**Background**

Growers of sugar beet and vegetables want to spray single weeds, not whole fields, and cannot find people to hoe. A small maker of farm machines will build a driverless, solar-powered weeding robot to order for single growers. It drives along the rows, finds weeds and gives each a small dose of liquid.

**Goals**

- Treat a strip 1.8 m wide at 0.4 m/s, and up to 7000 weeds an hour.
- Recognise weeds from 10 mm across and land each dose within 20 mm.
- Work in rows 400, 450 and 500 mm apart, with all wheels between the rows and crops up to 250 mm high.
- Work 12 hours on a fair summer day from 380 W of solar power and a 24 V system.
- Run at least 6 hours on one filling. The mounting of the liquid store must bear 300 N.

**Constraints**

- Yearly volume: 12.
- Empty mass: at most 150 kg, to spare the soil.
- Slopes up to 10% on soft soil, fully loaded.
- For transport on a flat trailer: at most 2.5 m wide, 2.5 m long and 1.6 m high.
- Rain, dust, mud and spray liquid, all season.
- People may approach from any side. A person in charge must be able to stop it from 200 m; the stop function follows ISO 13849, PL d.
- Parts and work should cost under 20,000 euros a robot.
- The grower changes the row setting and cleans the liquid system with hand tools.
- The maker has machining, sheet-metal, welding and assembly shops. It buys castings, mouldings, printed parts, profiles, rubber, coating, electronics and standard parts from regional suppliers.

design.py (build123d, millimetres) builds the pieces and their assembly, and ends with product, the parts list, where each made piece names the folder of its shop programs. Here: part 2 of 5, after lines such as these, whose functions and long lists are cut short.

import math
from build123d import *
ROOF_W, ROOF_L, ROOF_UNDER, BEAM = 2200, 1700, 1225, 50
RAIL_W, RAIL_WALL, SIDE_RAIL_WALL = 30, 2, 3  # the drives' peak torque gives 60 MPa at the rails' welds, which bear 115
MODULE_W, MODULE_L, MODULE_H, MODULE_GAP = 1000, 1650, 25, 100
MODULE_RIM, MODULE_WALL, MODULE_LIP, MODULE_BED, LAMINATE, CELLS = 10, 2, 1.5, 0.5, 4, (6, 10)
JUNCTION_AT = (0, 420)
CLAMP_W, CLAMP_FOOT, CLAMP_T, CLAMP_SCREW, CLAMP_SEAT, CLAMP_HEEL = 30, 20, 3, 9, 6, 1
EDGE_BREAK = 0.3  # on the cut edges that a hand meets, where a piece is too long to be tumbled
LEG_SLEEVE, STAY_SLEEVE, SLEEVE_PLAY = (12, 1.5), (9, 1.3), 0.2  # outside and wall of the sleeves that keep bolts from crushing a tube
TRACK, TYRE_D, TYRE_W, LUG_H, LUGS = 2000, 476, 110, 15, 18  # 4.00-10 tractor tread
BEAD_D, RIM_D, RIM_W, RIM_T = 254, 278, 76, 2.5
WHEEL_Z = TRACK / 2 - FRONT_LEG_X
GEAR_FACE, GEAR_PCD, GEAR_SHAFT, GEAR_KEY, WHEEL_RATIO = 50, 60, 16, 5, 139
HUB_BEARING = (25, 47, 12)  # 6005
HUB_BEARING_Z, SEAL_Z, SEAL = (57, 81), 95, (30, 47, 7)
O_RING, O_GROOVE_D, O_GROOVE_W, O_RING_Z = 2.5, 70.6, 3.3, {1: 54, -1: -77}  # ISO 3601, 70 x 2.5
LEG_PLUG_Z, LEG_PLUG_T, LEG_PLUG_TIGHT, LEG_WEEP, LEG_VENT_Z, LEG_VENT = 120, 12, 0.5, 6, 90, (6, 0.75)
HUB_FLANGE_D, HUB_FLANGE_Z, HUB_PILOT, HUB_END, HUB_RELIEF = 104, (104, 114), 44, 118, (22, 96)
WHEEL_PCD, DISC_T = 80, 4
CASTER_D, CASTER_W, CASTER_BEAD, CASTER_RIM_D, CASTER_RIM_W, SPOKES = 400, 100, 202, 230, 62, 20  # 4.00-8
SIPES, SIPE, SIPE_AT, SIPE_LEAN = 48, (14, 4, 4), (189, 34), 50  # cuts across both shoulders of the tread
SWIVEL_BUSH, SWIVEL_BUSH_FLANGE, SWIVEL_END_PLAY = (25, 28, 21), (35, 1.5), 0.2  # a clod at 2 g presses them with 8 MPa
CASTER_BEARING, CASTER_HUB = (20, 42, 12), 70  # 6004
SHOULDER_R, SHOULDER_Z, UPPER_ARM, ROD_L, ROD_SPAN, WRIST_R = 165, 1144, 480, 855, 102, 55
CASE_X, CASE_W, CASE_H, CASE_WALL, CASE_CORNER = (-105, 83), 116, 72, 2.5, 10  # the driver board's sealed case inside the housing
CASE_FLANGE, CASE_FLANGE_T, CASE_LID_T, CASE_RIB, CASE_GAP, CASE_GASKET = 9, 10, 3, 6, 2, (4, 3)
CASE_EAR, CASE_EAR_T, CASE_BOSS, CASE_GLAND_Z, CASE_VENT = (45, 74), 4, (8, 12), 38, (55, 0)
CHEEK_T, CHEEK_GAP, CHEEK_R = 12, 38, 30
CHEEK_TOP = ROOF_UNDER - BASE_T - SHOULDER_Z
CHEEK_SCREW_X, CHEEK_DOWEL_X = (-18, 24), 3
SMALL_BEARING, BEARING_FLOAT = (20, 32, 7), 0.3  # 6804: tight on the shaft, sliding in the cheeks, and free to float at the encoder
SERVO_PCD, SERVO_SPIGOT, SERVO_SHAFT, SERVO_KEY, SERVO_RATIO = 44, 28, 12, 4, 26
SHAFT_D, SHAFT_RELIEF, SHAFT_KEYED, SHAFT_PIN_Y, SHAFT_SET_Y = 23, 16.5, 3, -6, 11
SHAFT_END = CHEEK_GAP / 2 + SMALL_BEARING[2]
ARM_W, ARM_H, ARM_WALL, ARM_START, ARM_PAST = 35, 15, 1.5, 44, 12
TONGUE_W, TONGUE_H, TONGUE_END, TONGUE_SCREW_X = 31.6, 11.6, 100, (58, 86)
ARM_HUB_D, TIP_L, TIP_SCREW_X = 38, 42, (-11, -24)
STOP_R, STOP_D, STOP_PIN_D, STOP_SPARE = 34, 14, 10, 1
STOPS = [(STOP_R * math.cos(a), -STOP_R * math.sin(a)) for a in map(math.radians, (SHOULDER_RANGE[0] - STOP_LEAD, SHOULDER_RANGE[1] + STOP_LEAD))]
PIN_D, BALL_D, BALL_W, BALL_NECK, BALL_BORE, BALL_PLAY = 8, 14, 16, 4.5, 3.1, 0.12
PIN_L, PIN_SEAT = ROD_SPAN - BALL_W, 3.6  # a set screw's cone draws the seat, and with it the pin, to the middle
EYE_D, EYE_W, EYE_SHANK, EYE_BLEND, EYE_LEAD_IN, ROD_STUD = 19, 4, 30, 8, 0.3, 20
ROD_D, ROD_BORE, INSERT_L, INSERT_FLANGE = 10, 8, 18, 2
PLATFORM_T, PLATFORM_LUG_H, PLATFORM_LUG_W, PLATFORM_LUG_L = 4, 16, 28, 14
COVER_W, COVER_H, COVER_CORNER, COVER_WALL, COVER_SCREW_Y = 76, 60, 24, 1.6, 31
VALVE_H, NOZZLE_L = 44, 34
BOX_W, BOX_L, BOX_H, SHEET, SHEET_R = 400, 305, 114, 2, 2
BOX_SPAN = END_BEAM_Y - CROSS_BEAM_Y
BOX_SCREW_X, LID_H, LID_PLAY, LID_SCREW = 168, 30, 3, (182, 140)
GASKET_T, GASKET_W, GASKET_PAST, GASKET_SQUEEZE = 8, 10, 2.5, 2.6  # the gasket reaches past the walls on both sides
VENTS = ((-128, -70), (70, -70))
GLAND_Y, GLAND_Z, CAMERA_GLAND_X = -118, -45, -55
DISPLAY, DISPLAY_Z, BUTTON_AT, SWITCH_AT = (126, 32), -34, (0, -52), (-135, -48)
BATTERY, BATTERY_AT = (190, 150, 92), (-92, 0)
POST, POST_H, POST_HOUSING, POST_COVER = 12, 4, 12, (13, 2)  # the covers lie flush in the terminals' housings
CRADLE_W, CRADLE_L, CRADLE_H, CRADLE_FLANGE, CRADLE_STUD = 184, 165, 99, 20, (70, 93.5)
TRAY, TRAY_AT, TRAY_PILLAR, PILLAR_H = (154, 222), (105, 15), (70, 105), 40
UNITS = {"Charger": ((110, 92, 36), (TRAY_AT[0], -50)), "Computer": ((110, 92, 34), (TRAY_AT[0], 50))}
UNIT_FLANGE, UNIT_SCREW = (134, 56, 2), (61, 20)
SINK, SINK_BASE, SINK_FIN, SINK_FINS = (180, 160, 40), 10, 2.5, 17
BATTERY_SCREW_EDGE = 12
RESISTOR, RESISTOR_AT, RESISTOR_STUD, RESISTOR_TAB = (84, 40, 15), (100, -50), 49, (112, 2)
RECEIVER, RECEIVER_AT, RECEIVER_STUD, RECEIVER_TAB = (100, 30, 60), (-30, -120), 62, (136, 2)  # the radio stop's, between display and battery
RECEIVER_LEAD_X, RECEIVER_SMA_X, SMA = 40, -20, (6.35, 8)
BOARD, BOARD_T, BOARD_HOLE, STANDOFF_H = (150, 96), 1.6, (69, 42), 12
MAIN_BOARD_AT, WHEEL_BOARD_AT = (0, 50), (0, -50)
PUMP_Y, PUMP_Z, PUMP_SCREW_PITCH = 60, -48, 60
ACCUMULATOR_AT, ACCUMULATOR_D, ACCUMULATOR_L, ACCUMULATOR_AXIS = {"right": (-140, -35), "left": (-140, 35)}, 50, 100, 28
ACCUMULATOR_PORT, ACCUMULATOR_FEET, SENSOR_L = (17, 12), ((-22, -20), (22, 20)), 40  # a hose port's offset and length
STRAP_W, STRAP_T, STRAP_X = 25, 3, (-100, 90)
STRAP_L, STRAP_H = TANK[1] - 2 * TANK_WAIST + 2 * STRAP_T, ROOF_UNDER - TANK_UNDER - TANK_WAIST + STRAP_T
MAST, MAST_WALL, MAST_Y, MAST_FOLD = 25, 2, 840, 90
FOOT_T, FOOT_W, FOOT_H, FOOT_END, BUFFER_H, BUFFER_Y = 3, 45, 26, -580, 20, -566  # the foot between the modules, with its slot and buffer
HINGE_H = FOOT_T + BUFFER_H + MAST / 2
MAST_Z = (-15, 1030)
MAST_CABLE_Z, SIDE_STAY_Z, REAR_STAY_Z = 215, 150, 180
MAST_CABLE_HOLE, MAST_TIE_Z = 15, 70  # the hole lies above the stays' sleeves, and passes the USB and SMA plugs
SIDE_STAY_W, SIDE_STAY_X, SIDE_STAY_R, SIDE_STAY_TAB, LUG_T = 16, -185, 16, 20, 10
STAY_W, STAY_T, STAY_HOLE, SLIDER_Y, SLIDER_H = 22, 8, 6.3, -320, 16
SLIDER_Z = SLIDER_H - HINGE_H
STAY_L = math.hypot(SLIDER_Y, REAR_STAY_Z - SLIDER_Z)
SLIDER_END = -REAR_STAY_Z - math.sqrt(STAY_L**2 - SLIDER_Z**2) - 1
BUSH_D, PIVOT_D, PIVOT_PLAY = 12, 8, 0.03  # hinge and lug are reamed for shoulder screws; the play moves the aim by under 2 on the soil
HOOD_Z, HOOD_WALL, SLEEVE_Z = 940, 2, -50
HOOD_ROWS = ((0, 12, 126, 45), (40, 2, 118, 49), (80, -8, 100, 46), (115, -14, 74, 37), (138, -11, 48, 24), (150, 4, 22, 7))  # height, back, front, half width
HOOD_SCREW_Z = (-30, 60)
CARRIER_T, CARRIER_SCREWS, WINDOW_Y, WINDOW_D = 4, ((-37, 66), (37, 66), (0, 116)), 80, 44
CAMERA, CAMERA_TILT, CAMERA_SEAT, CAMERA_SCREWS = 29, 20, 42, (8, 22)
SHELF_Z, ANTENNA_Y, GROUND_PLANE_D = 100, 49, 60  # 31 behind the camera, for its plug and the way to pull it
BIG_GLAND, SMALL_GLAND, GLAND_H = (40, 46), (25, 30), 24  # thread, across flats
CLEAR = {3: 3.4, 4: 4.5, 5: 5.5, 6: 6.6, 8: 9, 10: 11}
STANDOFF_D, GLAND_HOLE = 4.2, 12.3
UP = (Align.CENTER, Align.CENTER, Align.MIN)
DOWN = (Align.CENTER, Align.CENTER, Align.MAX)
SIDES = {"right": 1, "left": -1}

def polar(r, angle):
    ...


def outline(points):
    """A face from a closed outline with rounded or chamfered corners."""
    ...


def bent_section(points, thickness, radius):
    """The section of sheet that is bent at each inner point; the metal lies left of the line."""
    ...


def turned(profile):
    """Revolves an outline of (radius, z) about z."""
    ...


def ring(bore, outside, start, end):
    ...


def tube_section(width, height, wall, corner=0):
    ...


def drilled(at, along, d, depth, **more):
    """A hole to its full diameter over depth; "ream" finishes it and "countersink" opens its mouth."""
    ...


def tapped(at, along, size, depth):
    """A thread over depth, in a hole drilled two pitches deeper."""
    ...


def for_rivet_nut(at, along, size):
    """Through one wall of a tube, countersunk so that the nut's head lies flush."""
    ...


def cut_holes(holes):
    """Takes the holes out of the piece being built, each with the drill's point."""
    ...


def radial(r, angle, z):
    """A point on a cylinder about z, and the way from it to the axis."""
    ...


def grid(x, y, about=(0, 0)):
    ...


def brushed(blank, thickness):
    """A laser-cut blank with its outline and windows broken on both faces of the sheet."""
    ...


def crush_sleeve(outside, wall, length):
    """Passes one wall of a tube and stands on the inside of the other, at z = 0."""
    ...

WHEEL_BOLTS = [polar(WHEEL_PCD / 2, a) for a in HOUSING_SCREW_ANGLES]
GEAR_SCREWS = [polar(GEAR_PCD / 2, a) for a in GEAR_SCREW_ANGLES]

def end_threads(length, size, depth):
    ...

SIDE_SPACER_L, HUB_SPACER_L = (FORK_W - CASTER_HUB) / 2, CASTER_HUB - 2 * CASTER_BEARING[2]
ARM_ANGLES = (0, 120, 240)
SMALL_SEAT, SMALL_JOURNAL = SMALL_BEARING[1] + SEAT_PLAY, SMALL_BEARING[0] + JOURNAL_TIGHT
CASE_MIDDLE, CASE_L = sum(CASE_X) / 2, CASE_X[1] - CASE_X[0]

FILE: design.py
CASE_BOARD_Z, CASE_LID_Z = CASE_WALL + CASE_BOSS[1], CASE_H + CASE_GAP
CASE_SCREWS = [(CASE_MIDDLE + i * (CASE_L / 2 - CASE_CORNER), j * (CASE_W / 2 + 5.5)) for i in (-1, 0, 1) for j in (-1, 1)]
CASE_GLAND = Plane((CASE_X[0], 0, CASE_GLAND_Z), x_dir=(0, -1, 0), z_dir=(-1, 0, 0)).location


def case_plan(outer, inner=None):
    """The outline so far outside the case's walls, or the band between two such."""
    with BuildSketch() as plan:
        with Locations((CASE_MIDDLE, 0)):
            RectangleRounded(CASE_L + 2 * outer, CASE_W + 2 * outer, CASE_CORNER + outer)
            if inner is not None:
                RectangleRounded(CASE_L + 2 * inner, CASE_W + 2 * inner, CASE_CORNER + inner, mode=Mode.SUBTRACT)
    return plan.sketch


def make_board_case():
    with BuildPart() as case:
        extrude(case_plan(0), amount=CASE_H)
        extrude(Plane.XY.offset(CASE_H) * case_plan(CASE_FLANGE), amount=-CASE_FLANGE_T)
        with BuildSketch():
            with Locations((CASE_EAR[0], 0), (-CASE_EAR[0], 0)):
                SlotCenterToCenter(2 * CASE_EAR[1], 16, rotation=90)
            with Locations(*grid(*CASE_EAR)):
                Circle(CLEAR[4] / 2, mode=Mode.SUBTRACT)
        extrude(amount=CASE_EAR_T)
        extrude(Plane.XY.offset(CASE_WALL) * case_plan(-CASE_WALL), amount=CASE_H, mode=Mode.SUBTRACT)
        with Locations(*grid(*BOARD_HOLE)):
            Cylinder(CASE_BOSS[0] / 2, CASE_BOARD_Z, align=UP)
        with Locations(CASE_GLAND):
            Cylinder(BIG_GLAND[0] / 2 + 0.3, 3 * CASE_WALL, mode=Mode.SUBTRACT)
        cut_holes([*[drilled((*p, CASE_BOARD_Z), (0, 0, -1), 2.3, CASE_BOSS[1]) for p in grid(*BOARD_HOLE)], *[drilled((*p, CASE_H), (0, 0, -1), 2.3, CASE_FLANGE_T + 1) for p in CASE_SCREWS]])
    return case.part


def make_case_lid():
    """Its rim stops on the case's flange when the gasket is squeezed by a third."""
    with BuildPart() as lid:
        extrude(case_plan(CASE_FLANGE), amount=CASE_LID_T)
        extrude(case_plan(CASE_FLANGE, CASE_GASKET[0] - CASE_WALL + 0.7), amount=-CASE_GAP)
        with BuildSketch(Plane.XY.offset(CASE_LID_T)):  # ribs keep it flat between its screws
            add(case_plan(0, -CASE_WALL))
            with Locations((CASE_MIDDLE, 0)):
                with GridLocations(CASE_L / 4, 1, 2, 1):
                    Rectangle(CASE_WALL, CASE_W - CASE_WALL)
                with GridLocations(1, CASE_W / 3, 1, 2):
                    Rectangle(CASE_L - CASE_WALL, CASE_WALL)
        extrude(amount=CASE_RIB)
        for spots, d in ((CASE_SCREWS, CLEAR[3]), ([CASE_VENT], GLAND_HOLE + 0.2)):
            with Locations(*spots):
                Cylinder(d / 2, 3 * CASE_LID_T, mode=Mode.SUBTRACT)
    return lid.part


def make_case_gasket():
    with BuildPart() as gasket:
        extrude(case_plan(CASE_GASKET[0] - CASE_WALL, -CASE_WALL), amount=-CASE_GASKET[1])
    return gasket.part


# A cheek is drawn flat: x outward, y up, its inner face on z = 0 and its body toward z * way.
SERVO_SCREWS = [polar(SERVO_PCD / 2, a) for a in (0, 90, 180, 270)]
ENCODER_SCREWS = SERVO_SCREWS[::2]
CHEEK_COUNTERBORE = (8, 5)
CHEEK_OUTLINE = [(-CHEEK_R, CHEEK_TOP), (-CHEEK_R, -42, 22), (5, -42, 20), (40, -8, 30), (40, CHEEK_TOP)]


def cheek_holes(way):
    z = way * CHEEK_T / 2
    return [*[tapped((x, CHEEK_TOP, z), (0, -1, 0), 6, 14) for x in CHEEK_SCREW_X], drilled((CHEEK_DOWEL_X, CHEEK_TOP, z), (0, -1, 0), 3.8, 9, ream=4)]


SERVO_SEAT_DEEP, ENCODER_SEAT_DEEP = SMALL_BEARING[2], SMALL_BEARING[2] + BEARING_FLOAT


def cheek(way, screws, depth):
    seat = SMALL_SEAT / 2
    with BuildPart() as plate:
        with BuildSketch():
            add(outline(CHEEK_OUTLINE))
            Circle(SERVO_SPIGOT / 2, mode=Mode.SUBTRACT)
            with Locations(*STOPS):
                Circle(CLEAR[5] / 2, mode=Mode.SUBTRACT)
        extrude(amount=way * CHEEK_T)
        add(turned([(0, 0), (seat + 0.3, 0), (seat, way * 0.3), (seat, way * depth), (0, way * depth)]), mode=Mode.SUBTRACT)
        with Locations(*[Plane(p, z_dir=(0, 0, -way)).location for p in screws]):
            CounterBoreHole(CLEAR[4] / 2, CHEEK_COUNTERBORE[0] / 2, CHEEK_COUNTERBORE[1])
        cut_holes(cheek_holes(way))
    return plate.part


def make_servo_cheek():
    return cheek(-1, SERVO_SCREWS, SERVO_SEAT_DEEP)


def make_encoder_cheek():
    return cheek(1, ENCODER_SCREWS, ENCODER_SEAT_DEEP)


STOP_PIN_PROFILE = [(0, -CHEEK_GAP / 2), (STOP_PIN_D / 2, -CHEEK_GAP / 2, -0.3), (STOP_PIN_D / 2, CHEEK_GAP / 2, -0.3), (0, CHEEK_GAP / 2)]
STOP_PIN_HOLES = end_threads(CHEEK_GAP, 5, 10)
STOP_SLEEVE_L = CHEEK_GAP - 1


def make_stop_pin():
    with BuildPart() as pin:
        add(turned(STOP_PIN_PROFILE))
        cut_holes(STOP_PIN_HOLES)
    return pin.part


def make_stop_sleeve():
    with BuildPart() as sleeve:
        add(ring(STOP_PIN_D, STOP_D, -STOP_SLEEVE_L / 2, STOP_SLEEVE_L / 2))
    return sleeve.part


# The shaft is drawn along z, with its keyed end toward +z.
SHAFT_PROFILE = [(SHAFT_RELIEF / 2, -SHAFT_END, -0.3), (SMALL_JOURNAL / 2, -SHAFT_END, -0.5), (SMALL_JOURNAL / 2, -CHEEK_GAP / 2), (SHAFT_D / 2 - 0.02, -CHEEK_GAP / 2, -0.3),
                 (SHAFT_D / 2 - 0.02, CHEEK_GAP / 2, -0.3), (SMALL_JOURNAL / 2, CHEEK_GAP / 2), (SMALL_JOURNAL / 2, SHAFT_END, -0.5), (SERVO_SHAFT / 2, SHAFT_END, -0.5),
                 (SERVO_SHAFT / 2, SHAFT_KEYED), (SHAFT_RELIEF / 2, SHAFT_KEYED)]
SHAFT_KEYWAY = SERVO_SHAFT / 2 + 1.8  # DIN 6885
# Two set screws take the play out of the keyed joint: one bears on the key, one on the servo's shaft. Each: its angle, and the radius of its tip.
SHAFT_SET_SCREWS = ((0, SERVO_SHAFT / 2 + 1.5), (270, SERVO_SHAFT / 2))
SHAFT_HOLES = [drilled((0, SHAFT_D / 2, SHAFT_PIN_Y), (0, -1, 0), 5, SHAFT_D + 1), *[tapped(*radial(SHAFT_D / 2, a, SHAFT_SET_Y), 5, 7.5) for a, _ in SHAFT_SET_SCREWS]]


def make_shoulder_shaft():
    with BuildPart() as shaft:
        add(turned(SHAFT_PROFILE))
        with Locations((SHAFT_KEYWAY / 2, 0, SHAFT_KEYED)):
            Box(SHAFT_KEYWAY, SERVO_KEY, SHAFT_END - SHAFT_KEYED, align=UP, mode=Mode.SUBTRACT)
        cut_holes(SHAFT_HOLES)
    return shaft.part


ARM_HUB_HOLES = [drilled((0, SHAFT_PIN_Y, ARM_HUB_D / 2), (0, 0, -1), 5, ARM_HUB_D + 1), *[tapped((x, 0, -TONGUE_H / 2), (0, 0, 1), 5, TONGUE_H + 2) for x in TONGUE_SCREW_X],
                 drilled((-ARM_HUB_D / 2, SHAFT_SET_Y, 0), (1, 0, 0), CLEAR[5], 9), drilled((0, SHAFT_SET_Y, -ARM_HUB_D / 2), (0, 0, 1), CLEAR[5], 9)]  # ways to the set screws


def arm_hub_sketch():
    with BuildSketch() as hub:
        Circle(ARM_HUB_D / 2)
        add(outline([(0, -TONGUE_H / 2), (TONGUE_END, -TONGUE_H / 2, -1), (TONGUE_END, TONGUE_H / 2, -1), (0, TONGUE_H / 2)]))
        fillet([v for v in hub.vertices() if 0 < v.X < ARM_HUB_D / 2 and abs(v.Y) > 1], 7)
        Circle(SHAFT_D / 2, mode=Mode.SUBTRACT)
    return hub.sketch


def make_arm_hub():
    with BuildPart() as hub:
        extrude(Plane.XZ * arm_hub_sketch(), amount=TONGUE_W / 2, both=True)
        cut_holes(ARM_HUB_HOLES)
    return hub.part


ARM_TUBE = (ARM_START, UPPER_ARM + ARM_PAST)
UPPER_ARM_HOLES = [drilled((UPPER_ARM, -ARM_W / 2, 0), (0, 1, 0), CLEAR[PIN_D], ARM_W + 2),
                   *[drilled((x, 0, -ARM_H / 2), (0, 0, 1), CLEAR[5], 3) for x in (*TONGUE_SCREW_X, *[UPPER_ARM + x for x in TIP_SCREW_X])]]


def make_upper_arm():
    with BuildPart() as arm:
        extrude(Plane.YZ.offset(ARM_TUBE[0]) * tube_section(ARM_W, ARM_H, ARM_WALL), amount=ARM_TUBE[1] - ARM_TUBE[0])
        cut_holes(UPPER_ARM_HOLES)
    return arm.part


TIP_UNDER = ARM_WALL - ARM_H / 2
TIP_OUTLINE = [(ARM_PAST - TIP_L, TIP_UNDER, -1), (ARM_PAST, TIP_UNDER), (ARM_PAST, TIP_UNDER + TONGUE_H), (ARM_PAST - TIP_L, TIP_UNDER + TONGUE_H, -1)]
TIP_HOLES = [tapped((ARM_PAST, 0, 0), (-1, 0, 0), 4, 10), *[tapped((x, 0, TIP_UNDER), (0, 0, 1), 5, TONGUE_H + 2) for x in TIP_SCREW_X]]


def make_arm_tip():
    """Two screws clamp it to the tube's lower wall. It alone carries the cross pin, which clears the tube."""
    with BuildPart() as tip:
        with BuildSketch(Plane.XZ):
            add(outline(TIP_OUTLINE))
            Circle(PIN_D / 2, mode=Mode.SUBTRACT)
        extrude(amount=TONGUE_W / 2, both=True)
        cut_holes(TIP_HOLES)
    return tip.part


PIN_PROFILE = [(0, -PIN_L / 2), (BALL_NECK / 2, -PIN_L / 2), (BALL_NECK / 2, 3 - PIN_L / 2), (PIN_D / 2 - 0.025, 11 - PIN_L / 2),
               (PIN_D / 2 - 0.025, PIN_L / 2 - 11), (BALL_NECK / 2, PIN_L / 2 - 3), (BALL_NECK / 2, PIN_L / 2), (0, PIN_L / 2)]
PIN_HOLES = end_threads(PIN_L, 3, 10)
PIN_SEAT_HOLE = drilled((PIN_D / 2, 0, 0), (-1, 0, 0), 1.5, 2, countersink=PIN_SEAT)


def make_cross_pin():
    with BuildPart() as pin:
        add(turned(PIN_PROFILE))
        cut_holes([*PIN_HOLES, PIN_SEAT_HOLE])
    return pin.part


INSERT_PROFILE = [(2.5, 0), (ROD_D / 2, 0, -0.3), (ROD_D / 2, INSERT_FLANGE), (ROD_BORE / 2 - 0.05, INSERT_FLANGE), (ROD_BORE / 2 - 0.05, INSERT_L, -0.4), (2.5, INSERT_L)]  # tapped M5


def make_rod_insert():
    with BuildPart() as insert:
        add(turned(INSERT_PROFILE))
    return insert.part


EYE_SEAT = (BALL_D + BALL_PLAY) / 2
EYE_LIP = (math.sqrt(EYE_SEAT**2 - (EYE_W / 2 - EYE_LEAD_IN) ** 2), EYE_W / 2 - EYE_LEAD_IN)  # radius and height of the lips that the ball snaps past
EYE_THREAD = tapped((0, 0, EYE_SHANK), (0, 0, -1), 5, ROD_STUD / 2 + 1.5)


def make_rod_eye():
    """The ball's centre is the origin, its bore runs along y and the shank along z."""
    with BuildPart() as eye:
        Sphere(EYE_D / 2, rotation=(90, 0, 0))
        Cylinder(ROD_D / 2, EYE_SHANK, align=UP)
        with BuildSketch(Plane.YZ):  # both flats, which run out into the shank
            with GridLocations(EYE_W + 2 * EYE_BLEND, 1, 2, 1):
                SlotCenterToCenter(EYE_D, 2 * EYE_BLEND, rotation=90)
        extrude(amount=EYE_D, both=True, mode=Mode.SUBTRACT)
        Sphere(EYE_SEAT, rotation=(90, 0, 0), mode=Mode.SUBTRACT)
        with Locations(*[Plane((0, s * (EYE_LIP[1] - 1), 0), z_dir=(0, s, 0)) for s in (-1, 1)]):
            Cone(EYE_LIP[0] - 1, EYE_LIP[0] + 1, 2, align=UP, mode=Mode.SUBTRACT)
        cut_holes([EYE_THREAD])
    return eye.part


def make_ball_sleeve():
    """The steel core of a ball; it takes the screw's preload, and the plastic none."""
    with BuildPart() as sleeve:
        Cylinder(BALL_NECK / 2, BALL_W, rotation=(90, 0, 0))
        Cylinder(BALL_BORE / 2, BALL_W, rotation=(90, 0, 0), mode=Mode.SUBTRACT)
    return sleeve.part


PLATFORM_EDGE = WRIST_R + PLATFORM_LUG_L / 2
PLATFORM_HOLES = [hole for a in ARM_ANGLES for hole in (
    drilled(Vector(WRIST_R, -PLATFORM_LUG_W / 2, 0).rotate(Axis.Z, a), (*polar(1, a + 90), 0), 7.8, PLATFORM_LUG_W + 2, ream=PIN_D),
    tapped((*polar(WRIST_R, a), PLATFORM_LUG_H / 2), (0, 0, -1), 4, 6))]
COVER_SCREWS = [(0, s * COVER_SCREW_Y) for s in (-1, 1)]


def platform_sketch():
    arm = [(30, -25, 12), (WRIST_R - 12, -PLATFORM_LUG_W / 2, 8), (PLATFORM_EDGE, -PLATFORM_LUG_W / 2, 2), (PLATFORM_EDGE, PLATFORM_LUG_W / 2, 2), (WRIST_R - 12, PLATFORM_LUG_W / 2, 8), (30, 25, 12)]
    return outline([(*tuple(Vector(x, y).rotate(Axis.Z, a))[:2], r) for a in ARM_ANGLES for x, y, r in arm])


def platform_lugs():
    with BuildSketch() as lugs:
        with PolarLocations(WRIST_R, len(ARM_ANGLES)):
            RectangleRounded(PLATFORM_LUG_L, PLATFORM_LUG_W, 2)
    return lugs.sketch


def make_platform():
    under = Plane.XY.offset(-PLATFORM_LUG_H / 2)
    with BuildPart() as platform:
        with BuildSketch(under):
            add(platform_sketch())
            Circle(CLEAR[8] / 2, mode=Mode.SUBTRACT)
            with Locations(*COVER_SCREWS):
                Circle(CLEAR[3] / 2, mode=Mode.SUBTRACT)
        extrude(amount=PLATFORM_T)
        extrude(under * platform_lugs(), amount=PLATFORM_LUG_H)
        cut_holes(PLATFORM_HOLES)
    return platform.part


COVER_LEAD_X = 18


def make_head_cover():
    with BuildPart() as cover:
        for inset, mode in ((0, Mode.ADD), (COVER_WALL, Mode.SUBTRACT)):
            with BuildPart(mode=mode) as skin:
                with BuildSketch():
                    RectangleRounded(COVER_W - 2 * inset, COVER_W - 2 * inset, COVER_CORNER - inset)
                extrude(amount=COVER_H - inset)
                fillet(skin.edges().group_by(Axis.Z)[-1], 12 - inset)
        with BuildSketch():
            with Locations(*COVER_SCREWS):
                RectangleRounded(8, COVER_W - 2 * COVER_SCREW_Y - COVER_WALL, 2)
        extrude(amount=14)
        cut_holes([drilled((*p, 0), (0, 0, 1), 2.3, 10) for p in COVER_SCREWS])
        with Locations((0, 0, COVER_H)):
            Hole(5, 5)  # the valve's inlet
        with Locations((COVER_LEAD_X, 0, COVER_H)):
            Hole(2.5, 5)  # the valve's lead
    return cover.part


# ================================================================ Centre box
def pan(width, length, height, way):
    """A sheet on z = 0 with four walls folded toward z * way; sizes are outside, and the walls nearly meet at the corners."""
    fold = SHEET + SHEET_R
    with BuildPart() as sheet:
        for across, along, turn in ((width, length, 0), (length, width, 90)):
            face = Plane((0, 0, 0), x_dir=(*polar(way, turn), 0), z_dir=(*polar(1, turn - 90), 0))
            with BuildSketch(face):
                add(bent_section([(-across / 2, fold + 2), (-across / 2, 0), (across / 2, 0), (across / 2, fold + 2)], SHEET, SHEET_R))
            extrude(amount=along / 2 - fold, both=True)
            with BuildSketch(face):
                with Locations(*[(s * (across - SHEET) / 2, (height + fold + 2) / 2) for s in (-1, 1)]):
                    Rectangle(SHEET, height - fold - 2)
            extrude(amount=along / 2 - SHEET - 0.2, both=True)
    return sheet.part


def brushed_pan(blank, way):
    """A pan with its rim and the ends of its walls broken, inside and out."""
    with BuildPart() as piece:
        add(blank)
        height = lambda shape: max(way * corner.Z for corner in shape.vertices())
        rim = height(blank)
        chamfer([edge for edge in piece.edges() if edge.length > 2 * SHEET and height(edge) > rim - EDGE_BREAK], EDGE_BREAK)
    return piece.part


def box_wall(name, along, z):
    """A place on the outside of a wall of the box, with z pointing out."""
    origin, out = {"right": ((BOX_W / 2, along, z), (1, 0, 0)), "left": ((-BOX_W / 2, along, z), (-1, 0, 0)),
                   "front": ((along, BOX_L / 2, z), (0, 1, 0)), "rear": ((along, -BOX_L / 2, z), (0, -1, 0))}[name]
    return Plane(origin, x_dir=Vector(0, 0, 1).cross(Vector(out)), z_dir=out).location


SIDE_GLANDS, CAMERA_GLAND = {side: box_wall(side, GLAND_Y, GLAND_Z) for side in SIDES}, box_wall("front", CAMERA_GLAND_X, GLAND_Z)
LID_SCREWS, BATTERY_SCREWS = grid(*LID_SCREW), grid(BATTERY[0] / 2 - BATTERY_SCREW_EDGE, BATTERY[1] / 2 - BATTERY_SCREW_EDGE)

UNIT_SCREWS = [p for _, at in UNITS.values() for p in grid(*UNIT_SCREW, at)]
ACCUMULATOR_SCREWS = [(x + u, y + v) for x, y in ACCUMULATOR_AT.values() for u, v in ACCUMULATOR_FEET]
RESISTOR_STUDS = [box_wall("front", RESISTOR_AT[0] + s * RESISTOR_STUD, RESISTOR_AT[1]) for s in (-1, 1)]
RECEIVER_STUDS = [(RECEIVER_AT[0] + s * RECEIVER_STUD, RECEIVER_AT[1]) for s in (-1, 1)]
PUMP_SCREWS = {side: [box_wall(side, PUMP_Y + s * PUMP_SCREW_PITCH / 2, PUMP_Z) for s in (-1, 1)] for side in SIDES}
BOX_SCREWS = grid(BOX_SCREW_X, BOX_SPAN / 2)
CRADLE_STUDS, TRAY_STUDS = grid(*CRADLE_STUD, BATTERY_AT), grid(*TRAY_PILLAR, TRAY_AT)
TRAY_STANDOFFS = grid(*BOARD_HOLE, MAIN_BOARD_AT) + grid(*BOARD_HOLE, WHEEL_BOARD_AT)
BOX_WALL_H = BOX_H - SHEET - GASKET_T + GASKET_SQUEEZE


def centre_box_blank():
    # The four corner seams are welded tight before coating; the beads are left out
    with BuildPart() as box:
        add(pan(BOX_W, BOX_L, BOX_WALL_H, -1))
        for places, d in ((BOX_SCREWS, CLEAR[6]), (CRADLE_STUDS + TRAY_STUDS + LID_SCREWS + RECEIVER_STUDS + RESISTOR_STUDS, 4), (SIDE_GLANDS.values(), BIG_GLAND[0] + 0.4), ([CAMERA_GLAND], SMALL_GLAND[0] + 0.4),
                          (PUMP_SCREWS["right"] + PUMP_SCREWS["left"] + UNIT_SCREWS + ACCUMULATOR_SCREWS, CLEAR[4]), ([box_wall("front", *at) for at in (BUTTON_AT, SWITCH_AT)], 22.3)):
            with Locations(*places):
                Cylinder(d / 2, 3 * SHEET, mode=Mode.SUBTRACT)
        with Locations(box_wall("rear", 0, DISPLAY_Z)):
            Box(DISPLAY[0] - 8, DISPLAY[1] - 8, 3 * SHEET, mode=Mode.SUBTRACT)
    return box.part


def make_centre_box():
    return brushed_pan(centre_box_blank(), -1)


def box_lid_blank():
    """Its corners stay open outside the gasket, so that rain drains from its rim."""
    more = 2 * (SHEET + LID_PLAY)
    with BuildPart() as lid:
        add(pan(BOX_W + more, BOX_L + more, LID_H, 1))
        with Locations(*LID_SCREWS):
            Cylinder(CLEAR[4] / 2, 4 * SHEET, mode=Mode.SUBTRACT)
        with Locations(*VENTS):
            Cylinder(GLAND_HOLE / 2, 3 * SHEET, mode=Mode.SUBTRACT)
    return lid.part


def make_box_lid():
    return brushed_pan(box_lid_blank(), 1)


def make_lid_gasket():
    with BuildPart() as gasket:
        with BuildSketch():
            RectangleRounded(BOX_W + 2 * GASKET_PAST, BOX_L + 2 * GASKET_PAST, 2)
            RectangleRounded(BOX_W + 2 * (GASKET_PAST - GASKET_W), BOX_L + 2 * (GASKET_PAST - GASKET_W), 5, mode=Mode.SUBTRACT)
        extrude(amount=GASKET_T)
    return gasket.part


SINK_HOLES = [tapped((x - TRAY_AT[0], y, 0), (0, 0, 1), 4, 7.1) for x, y in UNIT_SCREWS]


def sink_outline():
    _, width, height = SINK
    pitch = (width - SINK_FIN) / (SINK_FINS - 1)
    gaps = [(width / 2 - SINK_FIN - k * pitch, width / 2 - (k + 1) * pitch) for k in range(SINK_FINS - 1)]
    return [(-width / 2, 0), (width / 2, 0), (width / 2, height), *[p for a, b in gaps for p in ((a, height), (a, SINK_BASE), (b, SINK_BASE), (b, height))], (-width / 2, height)]


def make_heat_sink():
    """Bedded on the box's bare top in heat-conducting silicone, which also seals the units' screws; their holes are blind."""
    with BuildPart() as sink:
        with BuildSketch(Plane.YZ):
            add(outline(sink_outline()))
        extrude(amount=SINK[0] / 2, both=True)
        cut_holes(SINK_HOLES)
    return sink.part


def hat_section(length, height, flange, thickness):
    """A U that hangs from two flanges on y = 0; length and height are outside."""
    half = length / 2
    return bent_section([(-half - flange, -thickness), (-half, -thickness), (-half, -height), (half, -height), (half, -thickness), (half + flange, -thickness)], thickness, thickness)


def make_battery_cradle():
    with BuildPart() as cradle:
        extrude(Plane.YZ * hat_section(CRADLE_L, CRADLE_H, CRADLE_FLANGE, SHEET), amount=CRADLE_W / 2, both=True)
        with Locations(*grid(*CRADLE_STUD), *[(*p, -CRADLE_H) for p in BATTERY_SCREWS]):
            Cylinder(CLEAR[4] / 2, 3 * SHEET, mode=Mode.SUBTRACT)
    return cradle.part


TRAY_HOLES = [drilled((*p, 0), (0, 0, -1), STANDOFF_D, SHEET + 1) for p in TRAY_STANDOFFS]  # self-clinching standoffs want their holes within 0.08


def equipment_tray_blank():
    with BuildPart() as tray:
        with BuildSketch():
            RectangleRounded(*TRAY, 5)
            with Locations(*grid(*TRAY_PILLAR)):
                Circle(CLEAR[4] / 2, mode=Mode.SUBTRACT)
        extrude(amount=-SHEET)
    return tray.part


def make_equipment_tray():
    with BuildPart() as tray:
        add(equipment_tray_blank())
        cut_holes(TRAY_HOLES)
    return tray.part


def bare_board():
    with BuildPart() as board:
        with BuildSketch():
            Rectangle(*BOARD)
            with Locations(*grid(*BOARD_HOLE)):
                Circle(1.6, mode=Mode.SUBTRACT)
        extrude(amount=BOARD_T)
    return board.part


def make_main_board():
    return bare_board()


def make_driver_board():
    return bare_board()


def make_tank_strap():
    with BuildPart() as strap:
        extrude(Plane.YZ * hat_section(STRAP_L, STRAP_H, (BOX_SPAN - STRAP_L) / 2 + 12, STRAP_T), amount=STRAP_W / 2, both=True)
        with Locations((0, BOX_SPAN / 2), (0, -BOX_SPAN / 2)):
            Cylinder(CLEAR[6] / 2, 3 * STRAP_T, mode=Mode.SUBTRACT)
    return strap.part


# ================================================================ Mast
FOOT_EAR = 13


def pivot_hole(x, depth):
    return drilled((x, 0, 0), (-1, 0, 0), PIVOT_D - 0.2, depth, ream=PIVOT_D)


FOOT_HOLES = [pivot_hole(FOOT_W / 2 + FOOT_T, FOOT_W + 2 * FOOT_T + 2)]


def mast_foot_blank():
    """A channel across both front beams, with ears for the hinge and a slot for the rear stay."""
    half, floor = FOOT_W / 2, FOOT_T - HINGE_H
    fold, edge = floor + FOOT_T, FOOT_H - HINGE_H
    with BuildPart() as foot:
        with BuildSketch(Plane.XZ.offset(-FOOT_END)):
            add(bent_section([(half, fold), (half, floor), (-half, floor), (-half, fold)], FOOT_T, FOOT_T))
        extrude(amount=FOOT_END - FOOT_EAR)
        with BuildSketch(Plane.YZ.offset(half), Plane.YZ.offset(-half - FOOT_T)):
            add(outline([(FOOT_END, fold), (FOOT_EAR, fold), (FOOT_EAR, FOOT_EAR, 10), (-FOOT_EAR, FOOT_EAR, 10), (-3 * FOOT_EAR, edge, 10), (FOOT_END, edge, 4)]))
        extrude(amount=FOOT_T)
        with BuildSketch(Plane.YZ.offset(-half)):
            with Locations(((SLIDER_Y + SLIDER_END) / 2, SLIDER_Z)):
                SlotCenterToCenter(SLIDER_Y - SLIDER_END, STAY_HOLE)
        extrude(amount=-FOOT_T, mode=Mode.SUBTRACT)
        with Locations((0, BUFFER_Y, floor)):
            Cylinder(CLEAR[4] / 2, 3 * FOOT_T, mode=Mode.SUBTRACT)
    return foot.part


def make_mast_foot():
    """Its ears and the stay's lug are reamed in line once they are welded to the roof."""
    with BuildPart() as foot:
        add(brushed(mast_foot_blank(), FOOT_T))
        cut_holes(FOOT_HOLES)
    return foot.part


LUG_HOLES = [pivot_hole(LUG_T / 2, LUG_T + 2)]


def stay_lug_blank():
    with BuildPart() as blank:
        with BuildSketch(Plane.YZ):
            add(outline([(-FOOT_EAR, -HINGE_H), (10, -HINGE_H), (FOOT_EAR, FOOT_EAR, 10), (-FOOT_EAR, FOOT_EAR, 10)]))
        extrude(amount=LUG_T / 2, both=True)
    return blank.part


def make_stay_lug():
    with BuildPart() as lug:
        add(stay_lug_blank())
        cut_holes(LUG_HOLES)
    return lug.part


def across_mast(z, d, **more):
    return drilled((MAST / 2, 0, z), (-1, 0, 0), d, MAST + 2, **more)


SLEEVE_HOLES = [drilled((s * MAST / 2, 0, z), (-s, 0, 0), d, 4) for s, d in ((-1, STAY_SLEEVE[0] + SLEEVE_PLAY), (1, STAY_HOLE)) for z in (SIDE_STAY_Z, REAR_STAY_Z)]
MAST_HOLES = [across_mast(0, BUSH_D - 0.2, ream=BUSH_D), *SLEEVE_HOLES,
              drilled((0, MAST / 2, MAST_CABLE_Z), (0, -1, 0), MAST_CABLE_HOLE, 4), *[for_rivet_nut((0, -MAST / 2, HOOD_Z + z), (0, 1, 0), 4) for z in HOOD_SCREW_Z]]


def make_mast():
    with BuildPart() as mast:
        extrude(Plane.XY.offset(MAST_Z[0]) * tube_section(MAST, MAST, MAST_WALL), amount=MAST_Z[1] - MAST_Z[0])
        cut_holes(MAST_HOLES)
    return mast.part


MAST_SLEEVE_L, PIVOT_SLEEVE_L = MAST - MAST_WALL, (MAST + FOOT_W) / 2 - MAST_WALL + 0.5


def make_mast_sleeve():
    return crush_sleeve(*STAY_SLEEVE, MAST_SLEEVE_L)


PIVOT_SLEEVE_D = STAY_SLEEVE[0] - 0.05


def make_pivot_sleeve():
    """Its bolt clamps it to the mast, and the rear stay swings on its ground free end."""
    return ring(STAY_SLEEVE[0] - 2 * STAY_SLEEVE[1], PIVOT_SLEEVE_D, 0, PIVOT_SLEEVE_L)


BUSH_L = FOOT_W - 0.1
BUSH_PROFILE = [(PIVOT_D / 2, -BUSH_L / 2), (BUSH_D / 2 + 0.02, -BUSH_L / 2, -0.5), (BUSH_D / 2 + 0.02, BUSH_L / 2, -0.5), (PIVOT_D / 2, BUSH_L / 2)]


def make_mast_bush():
    with BuildPart() as bush:
        add(turned(BUSH_PROFILE))
    return bush.part


# The side stay's lower end lies on the hinge line, so that it folds with the mast.
SIDE_STAY_FEET = (SIDE_STAY_X + (LUG_T + STAY_T) / 2, -(MAST + STAY_T) / 2)
SIDE_STAY_PATH = [(SIDE_STAY_FEET[0], -SIDE_STAY_TAB / 2), (SIDE_STAY_FEET[0], SIDE_STAY_TAB), (SIDE_STAY_FEET[1], SIDE_STAY_Z - SIDE_STAY_TAB), (SIDE_STAY_FEET[1], SIDE_STAY_Z + SIDE_STAY_TAB / 2)]
SIDE_STAY_HOLES = [pivot_hole(SIDE_STAY_FEET[0] + STAY_T / 2, STAY_T + 2), drilled((SIDE_STAY_FEET[1] - STAY_T / 2, 0, SIDE_STAY_Z), (1, 0, 0), STAY_HOLE, STAY_T + 1)]


def make_side_stay():
    with BuildPart() as stay:
        with BuildLine(Plane.XZ) as path:
            FilletPolyline(*SIDE_STAY_PATH, radius=SIDE_STAY_R)
        with BuildSketch(Plane.XY.offset(SIDE_STAY_PATH[0][1])):
            with Locations((SIDE_STAY_FEET[0], 0)):
                Rectangle(STAY_T, SIDE_STAY_W)
        sweep(path=path.wire())
        cut_holes(SIDE_STAY_HOLES)
    return stay.part


REAR_STAY_HOLES = [drilled((0, 0, STAY_T), (0, 0, -1), STAY_SLEEVE[0] - 0.2, STAY_T + 2, ream=STAY_SLEEVE[0]), tapped((STAY_L, 0, STAY_T), (0, 0, -1), 6, STAY_T + 2)]


def rear_stay_blank():
    with BuildPart() as blank:
        with BuildSketch():
            with Locations((STAY_L / 2, 0)):
                SlotCenterToCenter(STAY_L, STAY_W)
        extrude(amount=STAY_T)
    return blank.part


def make_rear_stay():
    with BuildPart() as stay:
        add(brushed(rear_stay_blank(), STAY_T))
        cut_holes(REAR_STAY_HOLES)
    return stay.part


def hood_body(wall):
    rows = HOOD_ROWS if not wall else (*HOOD_ROWS[:-2], (HOOD_ROWS[-2][0] + 2, *HOOD_ROWS[-2][1:]))
    with BuildPart() as body:
        for k, (z, back, front, half) in enumerate(rows):
            inset = wall * (1 + (k / 3) ** 2)
            with BuildSketch(Plane((0, (back + front) / 2, z), x_dir=(0, -1, 0), z_dir=(0, 0, 1))):
                Ellipse((front - back) / 2 - inset, half - inset)
        loft()
    return body.part


HOOD_SOCKET_TOP = MAST_Z[1] - HOOD_Z


def make_camera_hood():
    with BuildPart() as hood:
        add(hood_body(0))
        add(hood_body(HOOD_WALL), mode=Mode.SUBTRACT)
        with BuildPart() as sleeve:
            with BuildSketch(Plane.XY.offset(SLEEVE_Z)):
                RectangleRounded(MAST + 8, MAST + 9, 8)
            extrude(amount=HOOD_ROWS[-2][0] - 8 - SLEEVE_Z)
            fillet(sleeve.edges().group_by(Axis.Z)[-1], 7)
        with Locations((0, 0, SLEEVE_Z)):
            Box(MAST + 0.5, MAST + 0.5, HOOD_SOCKET_TOP - SLEEVE_Z, align=UP, mode=Mode.SUBTRACT)
        with Locations((0, 6, HOOD_SOCKET_TOP)):  # the cable's way from the mast into the hood
            Box(14, 30, 24, align=UP, mode=Mode.SUBTRACT)
        with BuildSketch(Plane.XY):
            with Locations(*CARRIER_SCREWS):
                Circle(6.5)
        extrude(amount=12)
        cut_holes([*[drilled((*p, 0), (0, 0, 1), 2.3, 10) for p in CARRIER_SCREWS], *[drilled((0, -MAST / 2 - 4.5, z), (0, 1, 0), CLEAR[4], 6) for z in HOOD_SCREW_Z]])
    return hood.part


CAMERA_PLACE = Pos(0, WINDOW_Y, 0) * Rot(CAMERA_TILT, 0, 0) * Pos(0, 0, CAMERA_SEAT)


def make_camera_carrier():
    """Closes the hood from below, and holds the window, the camera and the satellite antenna."""
    _, back, front, half = HOOD_ROWS[0]
    with BuildPart() as carrier:
        with BuildSketch():
            with Locations((0, (back + front) / 2)):
                Ellipse(half, (front - back) / 2)
            Rectangle(2 * MAST, MAST + 10, mode=Mode.SUBTRACT)
            with Locations((0, WINDOW_Y)):
                Circle(WINDOW_D / 2 - 3, mode=Mode.SUBTRACT)
            with Locations(*CARRIER_SCREWS):
                Circle(CLEAR[3] / 2, mode=Mode.SUBTRACT)
        extrude(amount=-CARRIER_T)
        with Locations((0, WINDOW_Y, -CARRIER_T)):
            Cylinder(WINDOW_D / 2 + 0.2, 2, align=UP, mode=Mode.SUBTRACT)
        with BuildSketch(Plane.YZ.offset(CAMERA / 2)):
            add(outline([(ANTENNA_Y - 22, 0), (WINDOW_Y - 18, 0), (WINDOW_Y - 4, CAMERA_SEAT), (ANTENNA_Y + 16, SHELF_Z), (ANTENNA_Y - 16, SHELF_Z)]))
            with Locations(*[tuple((CAMERA_PLACE * Pos(0, 0, z)).position)[1:] for z in CAMERA_SCREWS]):
                Circle(CLEAR[3] / 2, mode=Mode.SUBTRACT)
        extrude(amount=4)
        with Locations((1.5, ANTENNA_Y, SHELF_Z)):
            Box(CAMERA + 5, 32, 3, align=DOWN)
    return carrier.part


def make_camera_window():
    with BuildPart() as window:
        Cylinder(WINDOW_D / 2, 2, align=UP)
    return window.part


# ================================================================ Bought units
def block(size, at=(0, 0, 0), corner=0):
    """A block that stands on the point."""
    with BuildPart() as part:
        with BuildSketch(Plane.XY.offset(at[2])):
            with Locations(at[:2]):
                RectangleRounded(size[0], size[1], corner) if corner else Rectangle(*size[:2])
        extrude(amount=size[2])
    return part.part


def blind(points, z, size, depth):
    """Cuts plain threads from height z; a negative depth runs down."""
    with Locations(*[(*p, z) for p in points]):
        Cylinder(size / 2, abs(depth), align=UP if depth > 0 else DOWN, mode=Mode.SUBTRACT)


CELL_TOP = MODULE_H - MODULE_LIP - MODULE_BED
LAMINATE_SIZE = (MODULE_W - 4 * MODULE_WALL, MODULE_L - 4 * MODULE_WALL)
CHANNEL_Z = CELL_TOP - LAMINATE - MODULE_BED


def make_module_frame():
    with BuildPart() as frame:
        extrude(tube_section(MODULE_W, MODULE_L, MODULE_WALL), amount=MODULE_H)
        extrude(tube_section(MODULE_W, MODULE_L, 22), amount=MODULE_LIP)
        for z in (MODULE_H, CHANNEL_Z):
            extrude(Plane.XY.offset(z) * tube_section(MODULE_W, MODULE_L, MODULE_RIM), amount=-MODULE_LIP)
    return frame.part


def make_module_bed():
    """The silicone between the laminate's edge and the frame's channel."""
    with BuildPart() as bed:
        extrude(Plane.XY.offset(CHANNEL_Z) * tube_section(MODULE_W - 2 * MODULE_WALL, MODULE_L - 2 * MODULE_WALL, MODULE_RIM - MODULE_WALL), amount=LAMINATE + 2 * MODULE_BED)
        add(block((*LAMINATE_SIZE, LAMINATE), (0, 0, CELL_TOP - LAMINATE)), mode=Mode.SUBTRACT)
    return bed.part


def make_module_cells():
    pitch = [(size - 2 * MODULE_RIM - 12) / count for size, count in zip((MODULE_W, MODULE_L), CELLS)]
    with BuildPart() as cells:
        add(block((*LAMINATE_SIZE, LAMINATE - 1), (0, 0, CELL_TOP - LAMINATE + 1)))
        with BuildSketch(Plane.XY.offset(CELL_TOP)):
            with GridLocations(*pitch, *CELLS):
                Rectangle(pitch[0] - 4, pitch[1] - 2)
        extrude(amount=0.4)
    return cells.part


def make_module_backsheet():
    return block((*LAMINATE_SIZE, 1), (0, 0, CELL_TOP - LAMINATE))


def make_junction_box():
    return block((100, 70, CELL_TOP - LAMINATE - 2.5), (*JUNCTION_AT, 2.5), 6)


def make_module_clamp():
    """Its web lies on the module's edge at x = 0. It stands on a heel only, so that the screw draws its lip down on the frame."""
    with BuildPart() as clamp:
        with BuildSketch(Plane.XZ):
            add(outline([(0, CLAMP_HEEL), (CLAMP_FOOT - CLAMP_T, CLAMP_HEEL), (CLAMP_FOOT - CLAMP_T, 0), (CLAMP_FOOT, 0), (CLAMP_FOOT, CLAMP_SEAT), (CLAMP_T, CLAMP_SEAT),
                         (CLAMP_T, MODULE_H + CLAMP_T, 1), (-8, MODULE_H + CLAMP_T, 1), (-8, MODULE_H), (0, MODULE_H)]))
        extrude(amount=CLAMP_W / 2, both=True)
        blind([(CLAMP_SCREW, 0)], 0, CLEAR[6], CLAMP_SEAT)
    return clamp.part


def make_rail_plug():
    with BuildPart() as plug:
        add(block((RAIL_W, BEAM, 2), corner=1))
        extrude(tube_section(RAIL_W - 2 * SIDE_RAIL_WALL, BEAM - 2 * SIDE_RAIL_WALL, 1.5), amount=-12)
    return plug.part


def tyre_carcass(bead, rim_w, outside, width, crown, flange):
    """The outside of a tyre and the air in it, each drawn from the bead to the shoulder."""
    skin = [(bead / 2, rim_w / 2), (flange / 2 + 1, rim_w / 2), (flange / 2 + 14, width / 2, 18), (outside / 2, width / 2, crown)]
    room = [(bead / 2, rim_w / 2 - 7), (flange / 2 + 4, rim_w / 2 - 7), (flange / 2 + 20, width / 2 - 7), (outside / 2 - 7, width / 2 - 7, -0.65 * crown)]
    both = lambda half: half + [(p[0], -p[1], *p[2:]) for p in half[::-1]]
    return turned(both(skin)), turned(both(room))


def make_drive_tyre():
    skin, room = tyre_carcass(BEAD_D, RIM_W, TYRE_D - 2 * LUG_H, TYRE_W - 6, 42, RIM_D)
    with BuildPart() as lug:
        with BuildSketch(Plane.YZ.offset(TYRE_D / 2 - 50)):
            add(outline([(34, -7), (14, -7), (-32, TYRE_W / 2), (-12, TYRE_W / 2)]))
        extrude(amount=55)
        Sphere(TYRE_D / 2, rotation=(0, 0, 180), mode=Mode.INTERSECT)
    with BuildPart() as tyre:
        add(skin)
        add([Rot(0, 0, 360 / LUGS * (k + shift)) * one for one, shift in ((lug.part, 0), (lug.part.mirror(Plane.XY), 0.5)) for k in range(LUGS)])
        add(room, mode=Mode.SUBTRACT)
    return tyre.part


DISC_Z = HUB_FLANGE_Z[1] - WHEEL_Z


def make_drive_rim():
    seat, half, well = BEAD_D / 2, RIM_W / 2, BEAD_D / 2 - 17
    bed = [(RIM_D / 2, half + RIM_T, 1), (RIM_D / 2, half), (seat, half), (seat, half - 18), (well, half - 24, 3)]
    back = [(well - RIM_T, half - 22, 4), (seat - RIM_T, half - 16, 3), (seat - RIM_T, half + RIM_T, 3)]
    flipped = lambda points: [(p[0], -p[1], *p[2:]) for p in points[::-1]]
    with BuildPart() as rim:
        add(turned(bed + flipped(bed) + flipped(back) + back))
        add(turned([(HUB_PILOT / 2 + 0.2, DISC_Z), (56, DISC_Z), (70, DISC_Z - 8, 8), (well - 1, DISC_Z - 8), (well - 1, DISC_Z + DISC_T - 8), (71, DISC_Z + DISC_T - 8, 8),
                    (57, DISC_Z + DISC_T), (HUB_PILOT / 2 + 0.2, DISC_Z + DISC_T)]))
        add(Plane((0, -well - 6, 16), z_dir=(0, 0.7, 0.7)) * turned([(0, 0), (5, 0), (5, 14), (4, 16), (4, 32, 1), (0, 32)]))  # valve
        blind(WHEEL_BOLTS, DISC_Z, CLEAR[10], DISC_T)
    return rim.part


def make_caster_tyre():
    skin, room = tyre_carcass(CASTER_BEAD, CASTER_RIM_W, CASTER_D, CASTER_W, 46, CASTER_RIM_D)
    with BuildPart() as tyre:
        add(skin)
        add(room, mode=Mode.SUBTRACT)
        for z, depth in ((0, 1.5), (13, 2.5), (-13, 2.5), (25, 6.5), (-25, 6.5)):  # tread grooves
            add(ring(CASTER_D - 2 * depth, CASTER_D + 2, z - 1, z + 1), mode=Mode.SUBTRACT)
        with Locations((0, 0, SIPE_AT[1]), Pos(0, 0, -SIPE_AT[1]) * Rot(180, 0, 0)):
            with PolarLocations(SIPE_AT[0], SIPES, 180 / SIPES):
                Box(*SIPE, rotation=(0, SIPE_LEAN, 0), mode=Mode.SUBTRACT)
    return tyre.part


def make_caster_rim():
    seat, half, hub = CASTER_BEAD / 2, CASTER_RIM_W / 2, CASTER_HUB / 2
    bore, shoulder = CASTER_BEARING[1] / 2 - 0.04, HUB_SPACER_L / 2
    side = [(seat, half), (CASTER_RIM_D / 2, half), (CASTER_RIM_D / 2, half + 4, 2), (seat - 3, half + 4, 2), (seat - 3, 1.5), (seat - 16, 1.5), (seat - 16, half), (seat - 19, half), (seat - 19, 1.5),
            (bore + 5, 1.5), (bore + 5, hub, 2), (bore, hub), (bore, shoulder), (bore - 3, shoulder)]
    with BuildPart() as rim:
        add(turned(side + [(p[0], -p[1], *p[2:]) for p in side[::-1]]))
        with BuildSketch(*[Plane.XZ.rotated((0, 0, 360 / SPOKES * k)) for k in range(SPOKES)]):
            add(outline([(bore + 3, 6 - hub), (seat - 2, 2 - half), (seat - 2, half - 2), (bore + 3, hub - 6)]))
        extrude(amount=1.5, both=True)
    return rim.part


def keyed_shaft(d, start, end, key, key_start, key_end):
    with BuildPart() as shaft:
        add(turned([(0, start), (d / 2, start), (d / 2, end, -0.5), (0, end)]))
        add(ring(d - 1, d + 6, start, start + 6))  # the planet carrier, which the housing holds
        add(block((key - 0.2, key - 0.02, key_end - key_start), (d / 2 - 0.1 * key, 0, key_start)))
    return shaft.part


def carrier_room(d, start):
    return [(d / 2 + 0.03, start + 6), (d / 2 + 3.5, start + 6), (d / 2 + 3.5, start), (0, start)]


def make_wheel_gearbox():
    with BuildPart() as gearbox:
        add(turned([(0, -38), (31, -38, -1), (31, GEAR_FACE - 10), (36, GEAR_FACE - 10, -1), (36, GEAR_FACE, -0.5), (HUB_BEARING[1] / 2 - 0.03, GEAR_FACE), (HUB_BEARING[1] / 2 - 0.03, GEAR_FACE + 3, -0.5),
                    (GEAR_SHAFT / 2 + 0.03, GEAR_FACE + 3), *carrier_room(GEAR_SHAFT, GEAR_FACE - 20)]))
        blind(GEAR_SCREWS, GEAR_FACE, 5, -10)
    return gearbox.part


def make_wheel_motor():
    return turned([(0, -82), (29, -82, -2), (29, -44), (30, -44), (30, -38), (0, -38)])


def make_wheel_brake():
    """The knob on its end, under the cap, holds it open so that the robot can be pushed."""
    return turned([(0, -115), (10, -115, -1), (10, -110), (4, -110), (4, -107), (23, -107, -2), (23, -82), (0, -82)])


RELEASE_SWITCH, RELEASE_SWITCH_AT = (13, 9, 7), (0, 14.5, -114)


def make_release_switch():
    """Rides on the knob's cam, and is closed only while the brake is free to act."""
    return block(RELEASE_SWITCH, RELEASE_SWITCH_AT, 1)


def make_o_ring():
    with BuildPart() as cord:
        Torus((O_GROOVE_D + O_RING) / 2, O_RING / 2)
    return cord.part


def make_leg_vent():
    with BuildPart() as vent:
        add(hexagon(10, 0, 4))
        Cylinder(LEG_VENT[0] / 2, 7, align=DOWN)
        Cylinder(1.5, 7, align=DOWN, mode=Mode.SUBTRACT)
    return vent.part


def make_wheel_gear_shaft():
    return keyed_shaft(GEAR_SHAFT - 0.02, GEAR_FACE - 20, GEAR_FACE + 38, GEAR_KEY, GEAR_FACE + 7, GEAR_FACE + 35)


def make_hub_seal():
    bore, outside, width = SEAL[0] / 2, SEAL[1] / 2, SEAL[2]
    return turned([(outside, 0), (outside, width), (bore + 1, width), (bore + 2, width - 2), (bore, 2), (bore + 2, 1), (bore + 3.5, width - 2), (outside - 2, width - 2), (outside - 2, 0)])


def make_hub_plug():
    """Its rubber skin is 0.24 larger than the bore."""
    r = HUB_RELIEF[0] / 2 + 0.12
    return turned([(0, 0), (r, 0, -0.3), (r, -7, -0.8), (r - 2, -7), (r - 2, -2), (0, -2)])


SERVO_GEAR_L, SERVO_MOTOR_D, SERVO_MOTOR_L, SERVO_BRAKE_L = 54, 58, 36, 18


def make_servo_gearbox():
    with BuildPart() as gearbox:
        add(turned([(0, -SERVO_GEAR_L), (21, -SERVO_GEAR_L, -0.5), (21, -8), (26, -8, -0.5), (26, 0, -0.5), (SERVO_SPIGOT / 2 - 0.02, 0), (SERVO_SPIGOT / 2 - 0.02, 2.5, -0.5),
                    (SERVO_SHAFT / 2 + 0.03, 2.5), *carrier_room(SERVO_SHAFT, -12)]))
        blind(SERVO_SCREWS, 0, 4, -8)
    return gearbox.part


def make_servo_motor():
    end = -SERVO_GEAR_L - SERVO_MOTOR_L
    return turned([(0, end - SERVO_BRAKE_L), (16, end - SERVO_BRAKE_L, -1), (16, end), (SERVO_MOTOR_D / 2, end, -1), (SERVO_MOTOR_D / 2, -SERVO_GEAR_L, -1), (0, -SERVO_GEAR_L)])


def make_servo_shaft():
    return keyed_shaft(SERVO_SHAFT - 0.02, -12, 26, SERVO_KEY, 7, 24)


ENCODER_H = 14


def make_encoder():
    with BuildPart() as encoder:
        add(turned([(0, 0), (10, 0), (10, -2.5), (SERVO_SPIGOT / 2 - 0.05, -2.5, -0.5), (SERVO_SPIGOT / 2 - 0.05, 0), (26, 0, -0.5), (26, 7, -0.5), (17, 7), (17, ENCODER_H, 2), (0, ENCODER_H)]))
        blind(ENCODER_SCREWS, 0, 4, 7)
    return encoder.part


def make_encoder_magnet():
    r = SHAFT_RELIEF / 2 - 0.04
    return turned([(0, -6), (r, -6, -0.5), (r, 0), (9.2, 0), (9.2, 4, -0.5), (0, 4)])


def make_rod_tube():
    return ring(ROD_BORE, ROD_D, EYE_SHANK + INSERT_FLANGE, ROD_L - EYE_SHANK - INSERT_FLANGE)


def make_rod_ball():
    with BuildPart() as ball:
        Sphere(BALL_D / 2, rotation=(90, 0, 0))
        Cylinder(BALL_NECK / 2 - 0.04, BALL_W, rotation=(90, 0, 0), mode=Mode.SUBTRACT)
    return ball.part


def make_swivel_bush():
    """Its flange lies below z = 0; its body is 0.04 larger than the seat."""
    (bore, outside, length), (flange, thick) = SWIVEL_BUSH, SWIVEL_BUSH_FLANGE
    r = outside / 2 + 0.02
    return turned([(bore / 2, -thick, -0.5), (flange / 2, -thick), (flange / 2, 0), (r, 0), (r, length - thick, -0.5), (bore / 2, length - thick)])


VALVE_STUB = 12


def make_valve():
    """Stands on z = 0 with its threaded outlet down; the inlet rises through the cover."""
    return turned([(1, -VALVE_STUB), (4, -VALVE_STUB, -0.5), (4, 0), (9, 0), (9, 12), (12, 12, -1), (12, VALVE_H, -2), (4.5, VALVE_H), (4.5, COVER_H + 10, -1), (3, COVER_H + 10), (3, COVER_H - 4), (1, COVER_H - 4)])


def make_nozzle():
    with BuildPart() as nozzle:
        with BuildSketch():
            RegularPolygon(6, 6, major_radius=False)
        extrude(amount=-11)
        add(turned([(0, -11), (3.5, -11), (3.5, 4 - NOZZLE_L), (2, -NOZZLE_L), (0, -NOZZLE_L)]))
        add(turned([(0, 0), (4, 0), (4, -9), (1, -9), (1, 2 - NOZZLE_L), (0.3, 1 - NOZZLE_L), (0.3, -NOZZLE_L), (0, -NOZZLE_L)]), mode=Mode.SUBTRACT)
    return nozzle.part


def flanged_unit(size, flange, holes):
    """Its heat leaves by its base, on z = 0."""
    with BuildPart() as unit:
        add(block(size, corner=5))
        add(block(flange, corner=3))
        blind(holes, 0, CLEAR[4], flange[2])
    return unit.part


# Each post, minus and plus: on the battery's end, with z out and y up.
BATTERY_POSTS = [Plane((BATTERY[0] / 2, y, BATTERY[2] - 32), x_dir=(0, 1, 0), z_dir=(1, 0, 0)).location for y in (-20, 20)]
POST_SEAT, POST_THREAD = POST_H + 2, 10


def make_battery():
    with BuildPart() as battery:
        add(block(BATTERY, corner=5))
        blind(BATTERY_SCREWS, 0, 4, 9)
        with Locations(*[post * Pos(0, 0, POST_H) for post in BATTERY_POSTS]):
            Cylinder(POST / 2, POST_H, align=DOWN)
            Cylinder(3, POST_THREAD, align=DOWN, mode=Mode.SUBTRACT)
    return battery.part

def make_post_terminal(width, length):
    """An insulating housing over a post, round the strap that the screw clamps to it."""
    with BuildPart() as terminal:
        add(block((width, length, POST_HOUSING - 0.3), (0, POST - length / 2, 0.3), 4))
        for z, d, depth in ((0, POST + 0.4, POST_H), (0, CLEAR[6], POST_SEAT), (POST_SEAT, POST_COVER[0], POST_HOUSING)):
            blind([(0, 0)], z, d, depth)
    return terminal.part


def make_post_cover():
    r = POST_COVER[0] / 2 + 0.15
    return turned([(0, 0), (r, 0), (r, -POST_COVER[1], -0.4), (0, -POST_COVER[1])])


def make_charger():
    return flanged_unit(UNITS["Charger"][0], UNIT_FLANGE, grid(*UNIT_SCREW))


def make_computer():
    return flanged_unit(UNITS["Computer"][0], UNIT_FLANGE, grid(*UNIT_SCREW))


def make_braking_resistor():
    return flanged_unit(RESISTOR, (RESISTOR_TAB[0], RESISTOR[1] / 2, RESISTOR_TAB[1]), [(s * RESISTOR_STUD, 0) for s in (-1, 1)])


def make_radio_stop_receiver():
    """Its lead and its aerial's SMA socket face the lid. The transmitter, with a latching stop button of its own, goes with the operator"""
    with BuildPart() as receiver:
        add(flanged_unit(RECEIVER, (RECEIVER_TAB[0], RECEIVER[1], RECEIVER_TAB[1]), [(s * RECEIVER_STUD, 0) for s in (-1, 1)]))
        with Locations((RECEIVER_SMA_X, 0, RECEIVER[2])):
            Cylinder(SMA[0] / 2, SMA[1], align=UP)
    return receiver.part


def make_display():
    with BuildPart() as display:
        add(block((*DISPLAY, 4), corner=3))
        add(block((DISPLAY[0] - 8.2, DISPLAY[1] - 8.2, 14), (0, 0, -14)))
        with Locations((0, 0, -SHEET)):  # snap catches
            with GridLocations(60, DISPLAY[1] - 8.2, 2, 2):
                Box(10, 1.2, 4, align=DOWN)
        with Locations((0, 0, 4)):
            Box(DISPLAY[0] - 24, DISPLAY[1] - 12, 1, align=DOWN, mode=Mode.SUBTRACT)
    return display.part


STOP_BUTTON_D = 22  # threaded body in the hole
STOP_BUTTON_COLLAR = 29.5  # collar diameter
STOP_BUTTON_COLLAR_H = 11  # collar height
STOP_BUTTON_HEAD = 40  # mushroom head diameter
STOP_BUTTON_HEAD_H = 19  # head height
STOP_BUTTON_RISE = 39  # head's top above the panel, without a key
